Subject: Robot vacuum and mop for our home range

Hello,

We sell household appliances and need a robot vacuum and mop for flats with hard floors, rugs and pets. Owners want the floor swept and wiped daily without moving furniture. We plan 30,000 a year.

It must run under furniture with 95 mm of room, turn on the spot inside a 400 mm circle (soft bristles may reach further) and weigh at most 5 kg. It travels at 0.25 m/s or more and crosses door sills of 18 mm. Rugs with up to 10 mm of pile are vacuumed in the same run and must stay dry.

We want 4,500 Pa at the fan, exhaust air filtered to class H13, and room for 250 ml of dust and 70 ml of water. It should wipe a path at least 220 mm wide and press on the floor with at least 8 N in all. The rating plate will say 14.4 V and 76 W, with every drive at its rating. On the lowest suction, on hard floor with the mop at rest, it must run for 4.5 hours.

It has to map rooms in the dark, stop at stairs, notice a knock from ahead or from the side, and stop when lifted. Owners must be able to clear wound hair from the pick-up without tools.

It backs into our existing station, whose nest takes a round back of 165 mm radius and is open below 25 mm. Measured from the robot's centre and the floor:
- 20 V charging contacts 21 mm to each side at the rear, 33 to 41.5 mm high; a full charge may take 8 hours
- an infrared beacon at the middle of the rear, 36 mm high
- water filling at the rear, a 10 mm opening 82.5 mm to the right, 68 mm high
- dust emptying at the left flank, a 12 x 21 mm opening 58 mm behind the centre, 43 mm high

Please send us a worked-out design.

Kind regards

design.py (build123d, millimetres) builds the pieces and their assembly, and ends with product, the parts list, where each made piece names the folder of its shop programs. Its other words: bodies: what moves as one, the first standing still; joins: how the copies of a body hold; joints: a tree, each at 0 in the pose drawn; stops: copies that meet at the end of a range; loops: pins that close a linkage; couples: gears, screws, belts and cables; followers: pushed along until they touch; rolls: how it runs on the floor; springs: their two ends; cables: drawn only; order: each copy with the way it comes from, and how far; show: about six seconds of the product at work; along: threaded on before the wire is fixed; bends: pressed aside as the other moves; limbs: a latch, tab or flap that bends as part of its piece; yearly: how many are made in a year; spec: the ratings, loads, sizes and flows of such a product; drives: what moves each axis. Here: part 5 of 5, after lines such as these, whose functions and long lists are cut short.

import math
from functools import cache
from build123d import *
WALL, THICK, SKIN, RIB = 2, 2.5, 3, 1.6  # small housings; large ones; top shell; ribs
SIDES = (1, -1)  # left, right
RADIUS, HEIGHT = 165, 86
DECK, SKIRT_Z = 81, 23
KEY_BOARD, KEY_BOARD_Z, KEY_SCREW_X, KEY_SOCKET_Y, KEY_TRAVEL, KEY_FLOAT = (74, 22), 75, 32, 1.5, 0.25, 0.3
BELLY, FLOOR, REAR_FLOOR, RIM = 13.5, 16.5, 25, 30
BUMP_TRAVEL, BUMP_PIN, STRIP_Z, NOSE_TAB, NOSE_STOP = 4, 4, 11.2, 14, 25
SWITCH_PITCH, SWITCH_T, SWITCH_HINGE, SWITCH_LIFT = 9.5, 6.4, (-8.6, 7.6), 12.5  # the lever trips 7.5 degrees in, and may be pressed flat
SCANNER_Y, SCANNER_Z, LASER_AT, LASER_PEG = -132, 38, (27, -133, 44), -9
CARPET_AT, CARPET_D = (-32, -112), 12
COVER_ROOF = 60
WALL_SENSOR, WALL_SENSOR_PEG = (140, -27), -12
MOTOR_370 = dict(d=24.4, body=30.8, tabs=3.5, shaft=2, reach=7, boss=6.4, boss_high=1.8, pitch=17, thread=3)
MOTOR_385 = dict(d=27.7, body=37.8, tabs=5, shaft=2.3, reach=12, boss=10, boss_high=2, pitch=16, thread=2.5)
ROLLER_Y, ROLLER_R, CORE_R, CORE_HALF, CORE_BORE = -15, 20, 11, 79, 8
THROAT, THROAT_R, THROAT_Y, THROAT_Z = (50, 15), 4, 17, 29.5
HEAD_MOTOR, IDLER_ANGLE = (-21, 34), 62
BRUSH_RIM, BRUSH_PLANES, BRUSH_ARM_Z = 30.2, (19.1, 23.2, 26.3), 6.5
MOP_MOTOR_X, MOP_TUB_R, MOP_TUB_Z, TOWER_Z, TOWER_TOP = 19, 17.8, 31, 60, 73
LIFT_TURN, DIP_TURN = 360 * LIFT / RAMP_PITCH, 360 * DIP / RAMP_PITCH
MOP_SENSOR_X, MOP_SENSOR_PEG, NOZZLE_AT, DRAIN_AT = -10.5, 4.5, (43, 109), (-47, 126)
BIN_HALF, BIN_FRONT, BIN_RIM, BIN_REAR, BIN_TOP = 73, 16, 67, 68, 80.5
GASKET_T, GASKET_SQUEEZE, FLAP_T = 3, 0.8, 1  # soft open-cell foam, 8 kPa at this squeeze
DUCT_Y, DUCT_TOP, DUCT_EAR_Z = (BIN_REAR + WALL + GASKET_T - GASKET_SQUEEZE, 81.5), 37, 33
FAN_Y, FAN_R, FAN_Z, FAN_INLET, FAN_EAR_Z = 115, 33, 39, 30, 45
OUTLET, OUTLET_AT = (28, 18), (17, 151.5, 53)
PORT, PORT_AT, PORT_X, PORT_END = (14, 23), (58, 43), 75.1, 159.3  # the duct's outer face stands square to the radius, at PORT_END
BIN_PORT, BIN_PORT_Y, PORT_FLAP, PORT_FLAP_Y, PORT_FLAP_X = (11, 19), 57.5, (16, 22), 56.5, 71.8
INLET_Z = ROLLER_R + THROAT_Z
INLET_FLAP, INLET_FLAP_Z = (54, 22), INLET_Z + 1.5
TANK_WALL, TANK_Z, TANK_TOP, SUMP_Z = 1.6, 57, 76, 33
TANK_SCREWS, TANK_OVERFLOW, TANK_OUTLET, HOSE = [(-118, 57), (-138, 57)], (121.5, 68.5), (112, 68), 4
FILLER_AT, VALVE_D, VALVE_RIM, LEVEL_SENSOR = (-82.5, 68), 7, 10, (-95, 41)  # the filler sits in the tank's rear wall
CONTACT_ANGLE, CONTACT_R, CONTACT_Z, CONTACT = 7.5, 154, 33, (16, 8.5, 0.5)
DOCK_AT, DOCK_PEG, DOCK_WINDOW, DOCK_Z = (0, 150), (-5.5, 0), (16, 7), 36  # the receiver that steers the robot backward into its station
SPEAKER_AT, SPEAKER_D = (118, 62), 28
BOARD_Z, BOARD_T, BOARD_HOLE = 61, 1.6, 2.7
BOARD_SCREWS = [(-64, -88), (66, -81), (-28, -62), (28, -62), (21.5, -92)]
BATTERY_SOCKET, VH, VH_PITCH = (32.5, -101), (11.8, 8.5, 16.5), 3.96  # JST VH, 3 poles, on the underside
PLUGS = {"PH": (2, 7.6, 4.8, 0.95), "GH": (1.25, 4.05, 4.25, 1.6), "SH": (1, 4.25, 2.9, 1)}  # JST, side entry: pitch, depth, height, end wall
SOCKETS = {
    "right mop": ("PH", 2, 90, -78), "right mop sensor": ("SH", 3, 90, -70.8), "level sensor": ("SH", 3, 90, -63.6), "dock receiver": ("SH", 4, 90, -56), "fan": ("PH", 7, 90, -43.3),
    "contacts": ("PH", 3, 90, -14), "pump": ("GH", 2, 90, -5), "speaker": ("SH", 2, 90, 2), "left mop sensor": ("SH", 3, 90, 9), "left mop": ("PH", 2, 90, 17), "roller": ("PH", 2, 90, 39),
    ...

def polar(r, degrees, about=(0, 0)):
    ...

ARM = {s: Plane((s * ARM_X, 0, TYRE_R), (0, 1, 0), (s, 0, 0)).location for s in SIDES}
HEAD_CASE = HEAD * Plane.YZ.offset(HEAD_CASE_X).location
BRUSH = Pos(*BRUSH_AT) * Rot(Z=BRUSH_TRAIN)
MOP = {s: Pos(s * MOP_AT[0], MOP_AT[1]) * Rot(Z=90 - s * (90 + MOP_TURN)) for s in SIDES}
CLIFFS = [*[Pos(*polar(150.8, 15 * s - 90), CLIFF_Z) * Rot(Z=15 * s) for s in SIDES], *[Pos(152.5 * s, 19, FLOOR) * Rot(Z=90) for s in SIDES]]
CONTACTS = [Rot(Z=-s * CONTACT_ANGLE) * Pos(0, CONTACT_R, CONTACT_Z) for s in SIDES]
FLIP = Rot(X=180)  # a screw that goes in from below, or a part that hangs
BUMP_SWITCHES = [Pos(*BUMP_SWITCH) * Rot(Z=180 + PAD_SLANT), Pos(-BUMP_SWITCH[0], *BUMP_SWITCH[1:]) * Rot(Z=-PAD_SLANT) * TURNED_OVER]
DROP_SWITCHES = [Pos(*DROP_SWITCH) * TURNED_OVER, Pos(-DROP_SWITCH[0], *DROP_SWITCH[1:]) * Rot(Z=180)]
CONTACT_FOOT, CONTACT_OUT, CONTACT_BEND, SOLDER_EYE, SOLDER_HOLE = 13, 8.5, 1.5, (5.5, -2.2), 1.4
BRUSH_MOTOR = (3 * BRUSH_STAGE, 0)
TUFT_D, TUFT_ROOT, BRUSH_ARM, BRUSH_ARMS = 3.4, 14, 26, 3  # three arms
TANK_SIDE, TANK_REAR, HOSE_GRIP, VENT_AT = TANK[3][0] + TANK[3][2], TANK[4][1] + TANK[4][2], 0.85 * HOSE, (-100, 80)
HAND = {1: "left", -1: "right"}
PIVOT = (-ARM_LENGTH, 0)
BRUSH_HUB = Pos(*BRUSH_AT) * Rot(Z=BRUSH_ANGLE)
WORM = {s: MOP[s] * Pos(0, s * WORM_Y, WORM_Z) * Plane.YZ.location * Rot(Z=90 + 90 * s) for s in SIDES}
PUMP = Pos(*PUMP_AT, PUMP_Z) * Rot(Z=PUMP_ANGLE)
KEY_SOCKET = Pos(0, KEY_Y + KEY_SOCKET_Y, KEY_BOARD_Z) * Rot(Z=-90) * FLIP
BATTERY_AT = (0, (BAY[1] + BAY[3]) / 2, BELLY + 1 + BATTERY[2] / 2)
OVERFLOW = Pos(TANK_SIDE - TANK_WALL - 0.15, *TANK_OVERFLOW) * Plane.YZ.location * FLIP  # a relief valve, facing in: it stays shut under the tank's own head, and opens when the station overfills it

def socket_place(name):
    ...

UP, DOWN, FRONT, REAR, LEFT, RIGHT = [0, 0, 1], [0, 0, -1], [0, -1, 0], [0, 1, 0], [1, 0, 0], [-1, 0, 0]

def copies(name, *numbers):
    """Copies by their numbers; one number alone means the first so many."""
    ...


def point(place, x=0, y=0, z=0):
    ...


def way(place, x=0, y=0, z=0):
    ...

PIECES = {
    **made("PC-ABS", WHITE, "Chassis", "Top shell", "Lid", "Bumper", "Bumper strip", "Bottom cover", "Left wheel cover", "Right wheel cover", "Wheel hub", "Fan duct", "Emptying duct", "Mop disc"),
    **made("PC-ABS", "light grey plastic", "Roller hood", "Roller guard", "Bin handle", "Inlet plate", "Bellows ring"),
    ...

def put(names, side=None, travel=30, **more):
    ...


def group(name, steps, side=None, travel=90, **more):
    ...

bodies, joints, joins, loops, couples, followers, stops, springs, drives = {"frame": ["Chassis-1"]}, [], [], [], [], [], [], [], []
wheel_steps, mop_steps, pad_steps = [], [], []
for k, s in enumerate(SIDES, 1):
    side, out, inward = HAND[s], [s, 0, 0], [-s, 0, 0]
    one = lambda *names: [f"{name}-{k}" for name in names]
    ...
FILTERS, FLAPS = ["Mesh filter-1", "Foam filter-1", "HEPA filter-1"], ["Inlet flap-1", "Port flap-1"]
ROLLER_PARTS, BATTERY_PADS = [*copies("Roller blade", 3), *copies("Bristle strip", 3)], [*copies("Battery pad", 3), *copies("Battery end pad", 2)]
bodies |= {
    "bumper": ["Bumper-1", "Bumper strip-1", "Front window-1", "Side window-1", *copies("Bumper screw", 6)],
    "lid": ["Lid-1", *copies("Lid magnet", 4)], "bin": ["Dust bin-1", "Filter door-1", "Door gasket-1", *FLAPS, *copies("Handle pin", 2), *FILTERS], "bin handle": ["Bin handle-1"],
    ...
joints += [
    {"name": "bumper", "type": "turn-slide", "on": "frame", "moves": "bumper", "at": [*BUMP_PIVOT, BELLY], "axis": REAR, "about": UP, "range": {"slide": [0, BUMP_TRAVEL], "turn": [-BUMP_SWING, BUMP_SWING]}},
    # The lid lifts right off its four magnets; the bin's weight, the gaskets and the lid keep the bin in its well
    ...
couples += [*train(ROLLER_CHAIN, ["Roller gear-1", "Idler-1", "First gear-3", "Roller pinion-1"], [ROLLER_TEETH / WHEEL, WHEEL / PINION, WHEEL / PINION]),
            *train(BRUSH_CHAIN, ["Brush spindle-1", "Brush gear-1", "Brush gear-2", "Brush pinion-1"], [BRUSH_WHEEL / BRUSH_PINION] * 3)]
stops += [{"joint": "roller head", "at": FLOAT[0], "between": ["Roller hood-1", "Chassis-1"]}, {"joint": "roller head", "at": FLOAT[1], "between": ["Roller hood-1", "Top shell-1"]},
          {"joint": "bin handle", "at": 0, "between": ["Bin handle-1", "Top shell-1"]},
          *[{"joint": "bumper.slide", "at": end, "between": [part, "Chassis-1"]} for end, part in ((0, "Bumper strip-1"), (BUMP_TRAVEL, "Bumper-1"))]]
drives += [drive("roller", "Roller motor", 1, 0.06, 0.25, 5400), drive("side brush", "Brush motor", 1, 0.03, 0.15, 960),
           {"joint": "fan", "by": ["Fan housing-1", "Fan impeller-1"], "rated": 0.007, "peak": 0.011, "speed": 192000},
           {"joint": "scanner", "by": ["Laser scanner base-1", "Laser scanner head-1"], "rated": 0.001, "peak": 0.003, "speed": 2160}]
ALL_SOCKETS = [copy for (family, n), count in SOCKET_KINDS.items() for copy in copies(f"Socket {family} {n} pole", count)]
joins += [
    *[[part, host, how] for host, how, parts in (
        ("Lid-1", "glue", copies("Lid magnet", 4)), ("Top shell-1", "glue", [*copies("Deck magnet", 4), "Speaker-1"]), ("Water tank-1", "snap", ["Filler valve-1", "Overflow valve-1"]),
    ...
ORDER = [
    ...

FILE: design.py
    put(["Front weight-1", "Bumper spring-1", *copies("Charging contact", 2), "Dock receiver-1", "Level sensor-1"], UP, 60), put(copies("Weight washer", 2), UP),
    put([*copies("Weight screw", 2), *copies("Spring screw", 2), *copies("Contact screw", 2), *copies("Sensor screw", 2)], UP, 50),
    *wheel_steps, put(["Left wheel cover-1", "Right wheel cover-1"], UP, 60), put(copies("Wheel cover screw", 8), UP, 50), put(copies("Wheel spring", 2), UP),
    *group("roller head", [
        put("Roller hood-1"),
        *group("roller drive", [
            put("Roller gear case-1"), put(["Drive bearing inner-1", "Drive bearing outer-1"], LEFT), put(copies("Roller gear pin", 2), LEFT), put(["Roller motor-1", "Roller motor shaft-1"], RIGHT),
            put(copies("Roller motor screw", 2), LEFT), *[put(name, LEFT) for name in ("Roller pinion-1", "First gear-3", "Roller gear-1", "Idler-1", "Roller gear cover-1")],
            put(copies("Gear cover screw", 3), LEFT)], LEFT, 60), put(copies("Hood screw", 2), path=[[-8, 0, 0], [-150, 0, 0]]),
        *group("bellows", [put("Bellows-1"), put("Bellows ring-1", FRONT), put("Bellows ring-2", REAR)], REAR, 30),
        *group("inlet plate", [put("Inlet plate-1"), put("Inlet gasket-1", REAR)], REAR, 30)], UP),
    put(copies("Peg washer", 2), UP, 50), put(copies("Peg screw", 2), UP, 50),
    *group("brush drive", [
        put("Brush motor plate-1"), put(copies("Brush pin", 3), DOWN), put(["Brush motor-1", "Brush motor shaft-1"], UP), put(copies("Brush motor screw", 2), DOWN),
        *[put(name, DOWN) for name in ("Brush pinion-1", "Brush gear-2", "Brush gear-1", "Brush spindle-1")], *group("brush case", [put("Brush gear case-1"), put("Brush bush-1", UP)], DOWN, 40)], UP),
    put(copies("Brush drive screw", 3), UP, 50),
    *group("fan duct", [put("Fan duct-1"), put("Duct gasket-1", FRONT), put("Fan seat-1", UP)], UP),
    *group("emptying duct", [put("Emptying duct-1"), put("Port gasket-1", RIGHT), put("Port gasket-2", LEFT)], UP), put(copies("Duct screw", 4), UP, 50),
    *mop_steps, put(copies("Mop drive screw", 6), UP, 50),
    *group("fan", [put(["Fan housing-1", "Fan impeller-1"]), put("Exhaust boot-1", REAR)], UP), put("Water pump-1", UP, 60), put([*copies("Fan screw", 3), *copies("Pump screw", 2)], UP, 40),
    *group("tank", [put("Water tank-1"), put("Overflow valve-1", path=[[-11, 0, 0], [0, -10, 0], [0, 0, 30]]), put("Filler valve-1", REAR), put("Tank lid-1", UP), put("Tank vent-1", UP)], UP), put(copies("Tank screw", 2), DOWN),
    *[put([f"{name}-{k}", f"{name} lever-{k}"], UP, 40) for name in ("Bumper switch", "Wheel switch") for k in (1, 2)], put(copies("Switch screw", 4), UP, 40),
    put(["Laser scanner base-1", "Laser scanner head-1"], UP, 50), put([*copies("Line laser", 2), "Wall sensor-1"], UP, 40), put([*copies("Laser screw", 4), "Wall sensor screw-1"], UP, 40),
    *group("main board", [put("Main board-1"), put(ALL_SOCKETS, UP), put("Battery socket-1", DOWN)], UP, 40), put(copies("Board screw", len(BOARD_SCREWS)), UP),
    *group("top shell", [
        put("Top shell-1"), put(copies("Deck magnet", 4), UP), put("Speaker-1", DOWN, 60),
        *group("key board", [put("Key board-1"), put("Key socket-1", DOWN), *[put([f"Key switch-{k}", f"Key switch button-{k}"], UP) for k in (1, 2)]], UP, 20),
        put("Key-1", UP), put("Key ring-1", UP), put(copies("Key screw", 2), UP)], UP), put(copies("Shell screw", 8), UP, 60),
    *group("bumper", [put("Bumper-1"), put("Front window-1", REAR), put("Side window-1", LEFT)], FRONT, 180), put("Bumper strip-1", DOWN), put(copies("Bumper screw", 6), DOWN),
    *group("battery", [put("Battery-1"), *[put(pad, side) for pad, side in zip(BATTERY_PADS, (UP, FRONT, REAR, LEFT, RIGHT))]], DOWN, 60), put("Bottom cover-1", DOWN), put(copies("Bottom screw", 6), DOWN),
    *group("roller", [
        put("Roller core-1"), put(ROLLER_PARTS, LEFT, 170), put("Roller drive end-1", LEFT), put("Roller idle end-1", RIGHT), put("Roller pin-1", RIGHT), put("Hair shield-1", LEFT), put("Hair shield-2", RIGHT),
        *group("bearing cap", [put("Roller bearing cap-1"), put(["Idle bearing inner-1", "Idle bearing outer-1"], LEFT)], RIGHT, 20)], path=[[-6.7, 0, 0], [0, 0, -50]]),
    *group("guard", [put("Roller guard-1"), put("Squeegee-1", DOWN)], DOWN, 30),
    *group("side brush", [put("Brush hub-1"), *[put(f"Bristle tuft-{k + 1}", way(BRUSH_HUB * Rot(Z=360 * k / BRUSH_ARMS), x=1)) for k in range(BRUSH_ARMS)]], DOWN, 20), put("Brush screw-1", DOWN),
    *pad_steps,
    *group("bin", [put("Dust bin-1"), put("Inlet flap-1", REAR, 60), put("Port flap-1", LEFT), put("Bin handle-1", UP), put("Handle pin-1", LEFT), put("Handle pin-2", RIGHT),
                   *group("door", [put("Filter door-1"), put("Door gasket-1", FRONT)], REAR, 30), *[put(name, REAR) for name in FILTERS]], UP, 70),
    *group("lid", [put("Lid-1"), put(copies("Lid magnet", 4), DOWN)], UP, 20)]


THIN = 0.8  # signal wire, AWG 30


def end(place, spot, heading):
    return point(place, *spot), way(place, *heading)


def row(place, spot, heading, across_it, count=3, d=THIN):
    """The ends of a ribbon of so many wires."""
    return [end(place, Vector(spot) + Vector(across_it) * d * (k - (count - 1) / 2), heading) for k in range(count)]


def pins(name):
    """The wires' ends in a plug."""
    family, poles, _, _ = SOCKETS[name]
    return row(socket_place(name), (2, 0, PLUGS[family][2] / 2), LEFT, REAR, poles, PLUGS[family][0])


def tabs(place, size, heading=(0, 0, 1), flip=1):
    return [end(place, (0, s * flip * size["d"] / 3, 0.5 - size["body"] - size["tabs"]), heading) for s in SIDES]


def switch_tabs(place):
    return [(point(Pos(Z=1.5) * place, x, -7.5, SWITCH_T / 2), DOWN) for x in (-8, 0.8)]


def nipple(k):
    return [end(PUMP, (*polar(5, 120 * k), 13), (0, 0, 1))]


def reverse(ends):
    return [(spot, [-v for v in heading]) for spot, heading in ends]


def wires(d, starts, ways, ends, body="frame", colours=("red", "black", "yellow", "blue", "green", "white")):
    """Wires that run side by side from their starts, by the ways, to their ends."""
    spots = [Vector(p) for p in (starts[0][0], *ways, ends[0][0])]
    across_them, middle = Vector(starts[-1][0]) - spots[0], []
    for a, b, c in zip(spots, spots[1:], spots[2:]):
        heading = ((b - a).normalized() + (c - b).normalized()).normalized()
        if len(starts) > 1:
            across_them = (across_them - heading * across_them.dot(heading)).normalized()
        middle.append((b, heading, across_them))
    if (Vector(ends[-1][0]) - spots[-1]).dot(across_them) < 0:
        ends = ends[::-1]
    tidy = lambda vector: [round(v, 2) for v in vector]
    return [{"d": d, "finish": f"{colour} plastic", "through": [["frame", *first], *[["frame", tidy(p + side * d * (k - (len(starts) - 1) / 2)), tidy(h)] for p, h, side in middle], [body, *last]]}
            for k, (first, last, colour) in enumerate(zip(starts, ends, colours))]


# The points that each lead and hose passes
WAYS = {
    "battery": [(-33, -94.3, 16.7), (-2, -94.3, 16.7), (13, -94.3, 16.7), (33, -96, 18), (35.5, -103, 31)],
    "minus contact": [(-24, -35, 66), (-72, -3, 61), (-81, 20, 57), (-78, 76, 57), (-49, 87, 59), (-34, 123, 53), (-24, 144, 49)],
    "plus contact": [(-8, -38, 62), (28, -27, 62), (52, -4, 67), (80, 13, 70), (82, 70, 68), (49, 88, 61), (34, 124, 43)],
    "roller": [(35, -45, 69), (17, -28, 69)],
    "side brush": [(-51, -128, 71), (-59, -112, 76)],
    "pump": [(1, -40, 65), (29, -27, 65), (50, -8, 64), (81, 14, 63), (86, 65, 62), (76, 108, 60), (50, 120, 51), (37, 126, 37)],
    "speaker": [(8, -38, 68), (30, -27, 68), (51, -11, 68), (82, 16, 68), (93, 47, 70)],
    "fan": [(-62, -44, 74), (-82, 11, 72), (-83, 50, 64), (-78, 79, 63), (-56, 79, 61), (-32, 97, 71)],
    "key": [(6, -84, 72), (39, -88, 70), (45, -97, 70), (41, -109, 71), (16, -122, 69), (6, -119, 67)],
    "scanner": [(-19, -116, 63), (-27, -121, 55), (-27, -123, 47)],
    "carpet sensor": [(-32, -114, 59), (-32, -115, 45)],
    "wall sensor": [(-104, -93, 66), (-123, -77, 70), (-137, -61, 67)],
    "level sensor": [(-68, -30, 63), (-82, 8, 60), (-87, 31, 58)],
    "dock receiver": [(-61, -32, 61), (-79, 5, 54), (-84, 40, 51), (-79, 76, 52), (-51, 82, 55), (-41, 106, 45), (-24, 137, 37)],
    "left wheel": [(99, -72, 61), (99, -66, 56)],
    "right wheel": [(-99, -74, 62), (-99, -65, 55)],
    "left mop": [(20, -39, 63), (50, -14, 62), (79, 9, 65), (91, 39, 65), (115, 65, 61)],
    "right mop": [(-80, -34, 62), (-84, 16, 50), (-82, 57, 47), (-89, 71, 50), (-111, 70, 51)],
    "left mop sensor": [(15, -39, 66), (47, -15, 71), (81, 13, 72), (82, 71, 72), (55, 85, 73)],
    "right mop sensor": [(-74, -30, 66), (-82, 14, 66), (-82, 62, 75), (-81, 72, 67), (-57, 84, 71)],
    "left wheel switch": [(100, -64, 66), (107, -48, 73), (110, -37, 74)],
    "right wheel switch": [(-100, -64, 66), (-110, -48, 73), (-113, -37, 74)],
    "left bumper switch": [(101, -87, 67), (113, -78, 72)],
    "right bumper switch": [(-101, -87, 67), (-114, -76, 72)],
    "left line laser": [(14, -119, 65), (24, -137, 63)],
    "right line laser": [(-24, -120, 65), (-26, -137, 62)],
    "left front drop sensor": [(22, -120, 63), (33, -137, 54), (36, -144, 44)],
    "right front drop sensor": [(-38, -121, 62), (-37, -136, 55), (-37, -144, 44)],
    "left rear drop sensor": [(99, -57, 66), (104, -38, 72), (103, 2, 75), (115, 33, 71), (143, 39, 63), (152, 27, 48)],
    "right rear drop sensor": [(-98, -57, 66), (-102, -38, 69), (-99, 4, 70), (-115, 35, 71), (-144, 38, 63), (-152, 26, 46)],
    "dip hose": [(-93, 106, 68), (-100, 69, 65)],
    "suction hose": [(-62, 116, 71), (-46, 134, 73), (-6, 141, 71), (36, 142, 72)],
    "overflow hose": [(-57, 123, 64), (-49, 125, 52)],
    "left hose": [(49, 128, 73), (44, 109, 67)],
    "right hose": [(36, 134, 73), (0, 135, 70), (-28, 124, 67), (-41, 114, 53)],
}

LEADS = {  # diameter, starts, ends, the body that it ends on
    # The pack's lead is long enough to be plugged in while the pack lies beside its bay, and the key's while the shell stands on edge
    "battery": (1.7, row(Pos(*BATTERY_AT), (-60, -16.3, -16.3), (0.9, -0.3, -0.3), (0, -0.7, 0.7), 3, 1.7), row(Pos(*BATTERY_SOCKET, BOARD_Z), (0, 0, -VH[2]), UP, LEFT, 3, VH_PITCH)),
    "key": (THIN, row(KEY_SOCKET, (2, 0, 2.4), LEFT, REAR, 4, 2), reverse(pins("key"))),
    "plus contact": (1.3, pins("contacts")[2:], [end(CONTACTS[0], (*SOLDER_EYE, CONTACT[2]), (-0.5, 0.7, -0.5))]),
    "minus contact": (1.3, pins("contacts")[:1], [end(CONTACTS[1], (*SOLDER_EYE, CONTACT[2]), (0.3, 0.5, -0.8))]),
    "roller": (1.3, pins("roller"), tabs(HEAD_CASE * Pos(*HEAD_MOTOR), MOTOR_385), "roller head"),
    "side brush": (1.2, pins("side brush"), tabs(BRUSH * Pos(*BRUSH_MOTOR, BRUSH_RIM + WALL) * FLIP, MOTOR_370, (0, 0, 1))),
    "pump": (1, pins("pump"), [end(PUMP, (x, 7.4, -14), (0, -1, 0)) for x in (-2, 2)]),
    "speaker": (1, pins("speaker"), [end(Pos(*SPEAKER_AT, DECK - SKIN), (-9, y, -3.5), (1, 0, 0.3)) for y in (1.5, -1.5)]),
    "fan": (1, pins("fan")[:6], row(Pos(0, FAN_Y) * Rot(Z=25), (-18.7, 0, 74.8), LEFT, REAR, 6, 1)),
    "scanner": (THIN, pins("scanner")[:4], row(Pos(0, SCANNER_Y, SCANNER_Z), (-20, 8, 5), LEFT, REAR, 4)),
    "carpet sensor": (THIN, pins("carpet sensor"), row(Pos(*CARPET_AT, FLOOR), (0, 0, 9), DOWN, LEFT)),
    "wall sensor": (THIN, pins("wall sensor"), row(Pos(-WALL_SENSOR[0], WALL_SENSOR[1], COVER_ROOF), (0, -22, 4.5), REAR, LEFT)),
    "level sensor": (THIN, pins("level sensor"), row(Pos(*LEVEL_SENSOR, DUCT_EAR_Z), (3, 4.8, 24), REAR, UP)),
    "dock receiver": (THIN, pins("dock receiver"), row(Pos(*DOCK_AT, CONTACT_Z), (-6, 4.2, 4.5), (0.5, 0.87, 0), LEFT, 4))}
for k, s in enumerate(SIDES):
    side = HAND[s]
    LEADS |= {f"{side} {name}": (d, pins(f"{side} {name}"), *rest) for name, d, *rest in (
        ("wheel", 0.9, row(ARM[s] * Pos(*PIVOT), (0, s * 11, -MOTOR_370["body"] - 2.6), (0, -0.8 * s, -0.6), LEFT, 6, 0.9), f"{side} arm"),
        ("mop", 1.3, tabs(WORM[s] * Pos(Z=MOP_MOTOR_X) * FLIP, MOTOR_385, (-1, 0, 0.5))),
        ("mop sensor", THIN, row(MOP[s], (MOP_SENSOR_X, -3 * s, TOWER_TOP + 1), (0, s, 0), LEFT)),
        ("wheel switch", 1, switch_tabs(DROP_SWITCHES[k])), ("bumper switch", 1, switch_tabs(BUMP_SWITCHES[k])),
        ("line laser", THIN, row(Pos(s * LASER_AT[0], *LASER_AT[1:]), (0, -9, 10), DOWN, LEFT, 4)),
        ("front drop sensor", THIN, row(CLIFFS[k], (-2 * s, 0, 12), DOWN, LEFT)), ("rear drop sensor", THIN, row(CLIFFS[k + 2], (0, 0, 12), DOWN, REAR)))}
HOSES = {
    "dip hose": (HOSE, [([TANK_SIDE, *TANK_OUTLET], RIGHT)], [([-112, 58, SUMP_Z + TANK_WALL + 2], DOWN)]),
    "suction hose": (HOSE, [([TANK_SIDE, *TANK_OUTLET], LEFT)], reverse(nipple(0))),
    "overflow hose": (HOSE, [end(OVERFLOW, (0, 0, -6), DOWN)], [([*DRAIN_AT, REAR_FLOOR + 5], DOWN)]),
    "left hose": (HOSE, nipple(2), [([*NOZZLE_AT, REAR_FLOOR + 5], DOWN)]),
    "right hose": (HOSE, nipple(1), [([-NOZZLE_AT[0], NOZZLE_AT[1], REAR_FLOOR + 5], DOWN)])}
COLOURS = {name: {"colours": ["dark grey"]} for name, (_, starts, *_) in LEADS.items() if len(starts) == 1}
COLOURS["battery"] = {"colours": ["black", "blue", "red"]}  # minus, thermistor, plus
CABLES = [cable for name, (d, starts, ends, *body) in LEADS.items() for cable in wires(d, starts, WAYS[name], ends, *body, **COLOURS.get(name, {}))]
CABLES += [{**cable, "finish": "clear silicone hose"} for name, (d, starts, ends) in HOSES.items() for cable in wires(d, starts, WAYS[name], ends)]


def working(turns):
    return {"roller": 6 * 360 * turns, "side brush": 360 * turns, "left mop": 360 * turns, "right mop": 360 * turns, "fan": 10 * 360 * turns, "scanner": 2 * 360 * turns}


product = {
    "name": "Concept VR4050 Optimus robot vacuum and mop",
    "yearly": 30000,
    "pieces": PIECES, "bodies": bodies, "joins": joins, "joints": joints, "stops": stops, "loops": loops, "couples": couples, "followers": followers, "springs": springs, "drives": drives,
    # The bellows is clamped at both ends: its rear bead stands still with the inlet plate, its front bead goes with the hood
    "bends": [["Bumper spring-1", "Bumper-1"], ["Bellows-1", "Bellows ring-1"], ["Bellows-1", "Roller hood-1"]],
    "limbs": [{"name": "port flap", "of": "Port flap-1", "box": [[3 - PORT_FLAP[0] / 2, -PORT_FLAP[1], -1], [*PORT_FLAP, 2]],
               "at": [PORT_FLAP_X + FLAP_T / 2, PORT_FLAP_Y + 3 - PORT_FLAP[0] / 2, PORT_AT[1]], "axis": DOWN, "range": [0, 70]},
              {"name": "inlet flap", "of": "Inlet flap-1", "box": [[-INLET_FLAP[0], -INLET_FLAP[1], -1], [INLET_FLAP[0], INLET_FLAP[1] / 2 - 4, 2]],
               "at": [0, BIN_FRONT + WALL + FLAP_T / 2, INLET_FLAP_Z + INLET_FLAP[1] / 2 - 4], "axis": LEFT, "range": [0, 75]}],
    "rolls": {"along": FRONT, "wheels": [["left wheel", "Tyre-1"], ["right wheel", "Tyre-2"], ["castor roller", "Castor roller-1"]]},
    # Rails: the pack, through a 7.5 A fuse and the power switch, gives 14.4 V; the step-down converter 5 V 2 A; the regulator 3.3 V 0.8 A. The start key or the station turns the switch on,
    # and the controller holds it; off, no rail is live. The charger takes 20 V from "contacts", and gives the pack 1 A up to 16.8 V while its thermistor allows.
    # 14.4 V: a bridge each for wheels, mops and roller (limited to 2 A) and side brush (0.36 A), a low-side switch for the pump, and the fan's own driver, by the leads of those names.
    # The controller reads the current of mops, roller and side brush, and the speed of wheels and fan, and stops a drive that jams. By the bridges' voltage it keeps the mops at 100 rpm and the roller at 900. 5 V: scanner, amplifier and speaker.
    # 3.3 V: wheel encoders in the wheel leads; each sensor and switch by the lead of its name; keys and light by "key". A wheel that hangs at full drop, or a key, stops all drives.
    "cables": CABLES,
    "order": ORDER,
    "show": [{"move": {"key": KEY_TRAVEL}, "seconds": 0.3}, {"move": {"key": 0}, "seconds": 0.2},
             {"move": {"roll": 350, **working(3)}, "seconds": 3, "steady": True},
             {"move": {"left mop": 3 * 360 - LIFT_TURN, "right mop": 3 * 360 - LIFT_TURN, "left mop lift": LIFT_TURN, "right mop lift": LIFT_TURN}, "seconds": 0.8},
             {"move": {"roll": 500, "roller": 8 * 3 * 360, "side brush": 4 * 360, "fan": 40 * 360, "scanner": 8 * 360}, "seconds": 1.2, "steady": True},
             {"move": {"bumper.slide": BUMP_TRAVEL}, "seconds": 0.2}, {"move": {"bumper.slide": 0, "roll": 460}, "seconds": 0.5}],
    "spec": {"size": [2 * RADIUS, None, HEIGHT], "grams": 4300, "volts": 14.4, "watts": 76, "run_hours": 4.5,
             "flows": [{"of": "air", "in": [0, ROLLER_Y + THROAT_Y - WALL - 3, INLET_Z], "out": [OUTLET_AT[0] + 1, RADIUS - 2, OUTLET_AT[2]], "open": {"inlet flap": 75}}]},
}
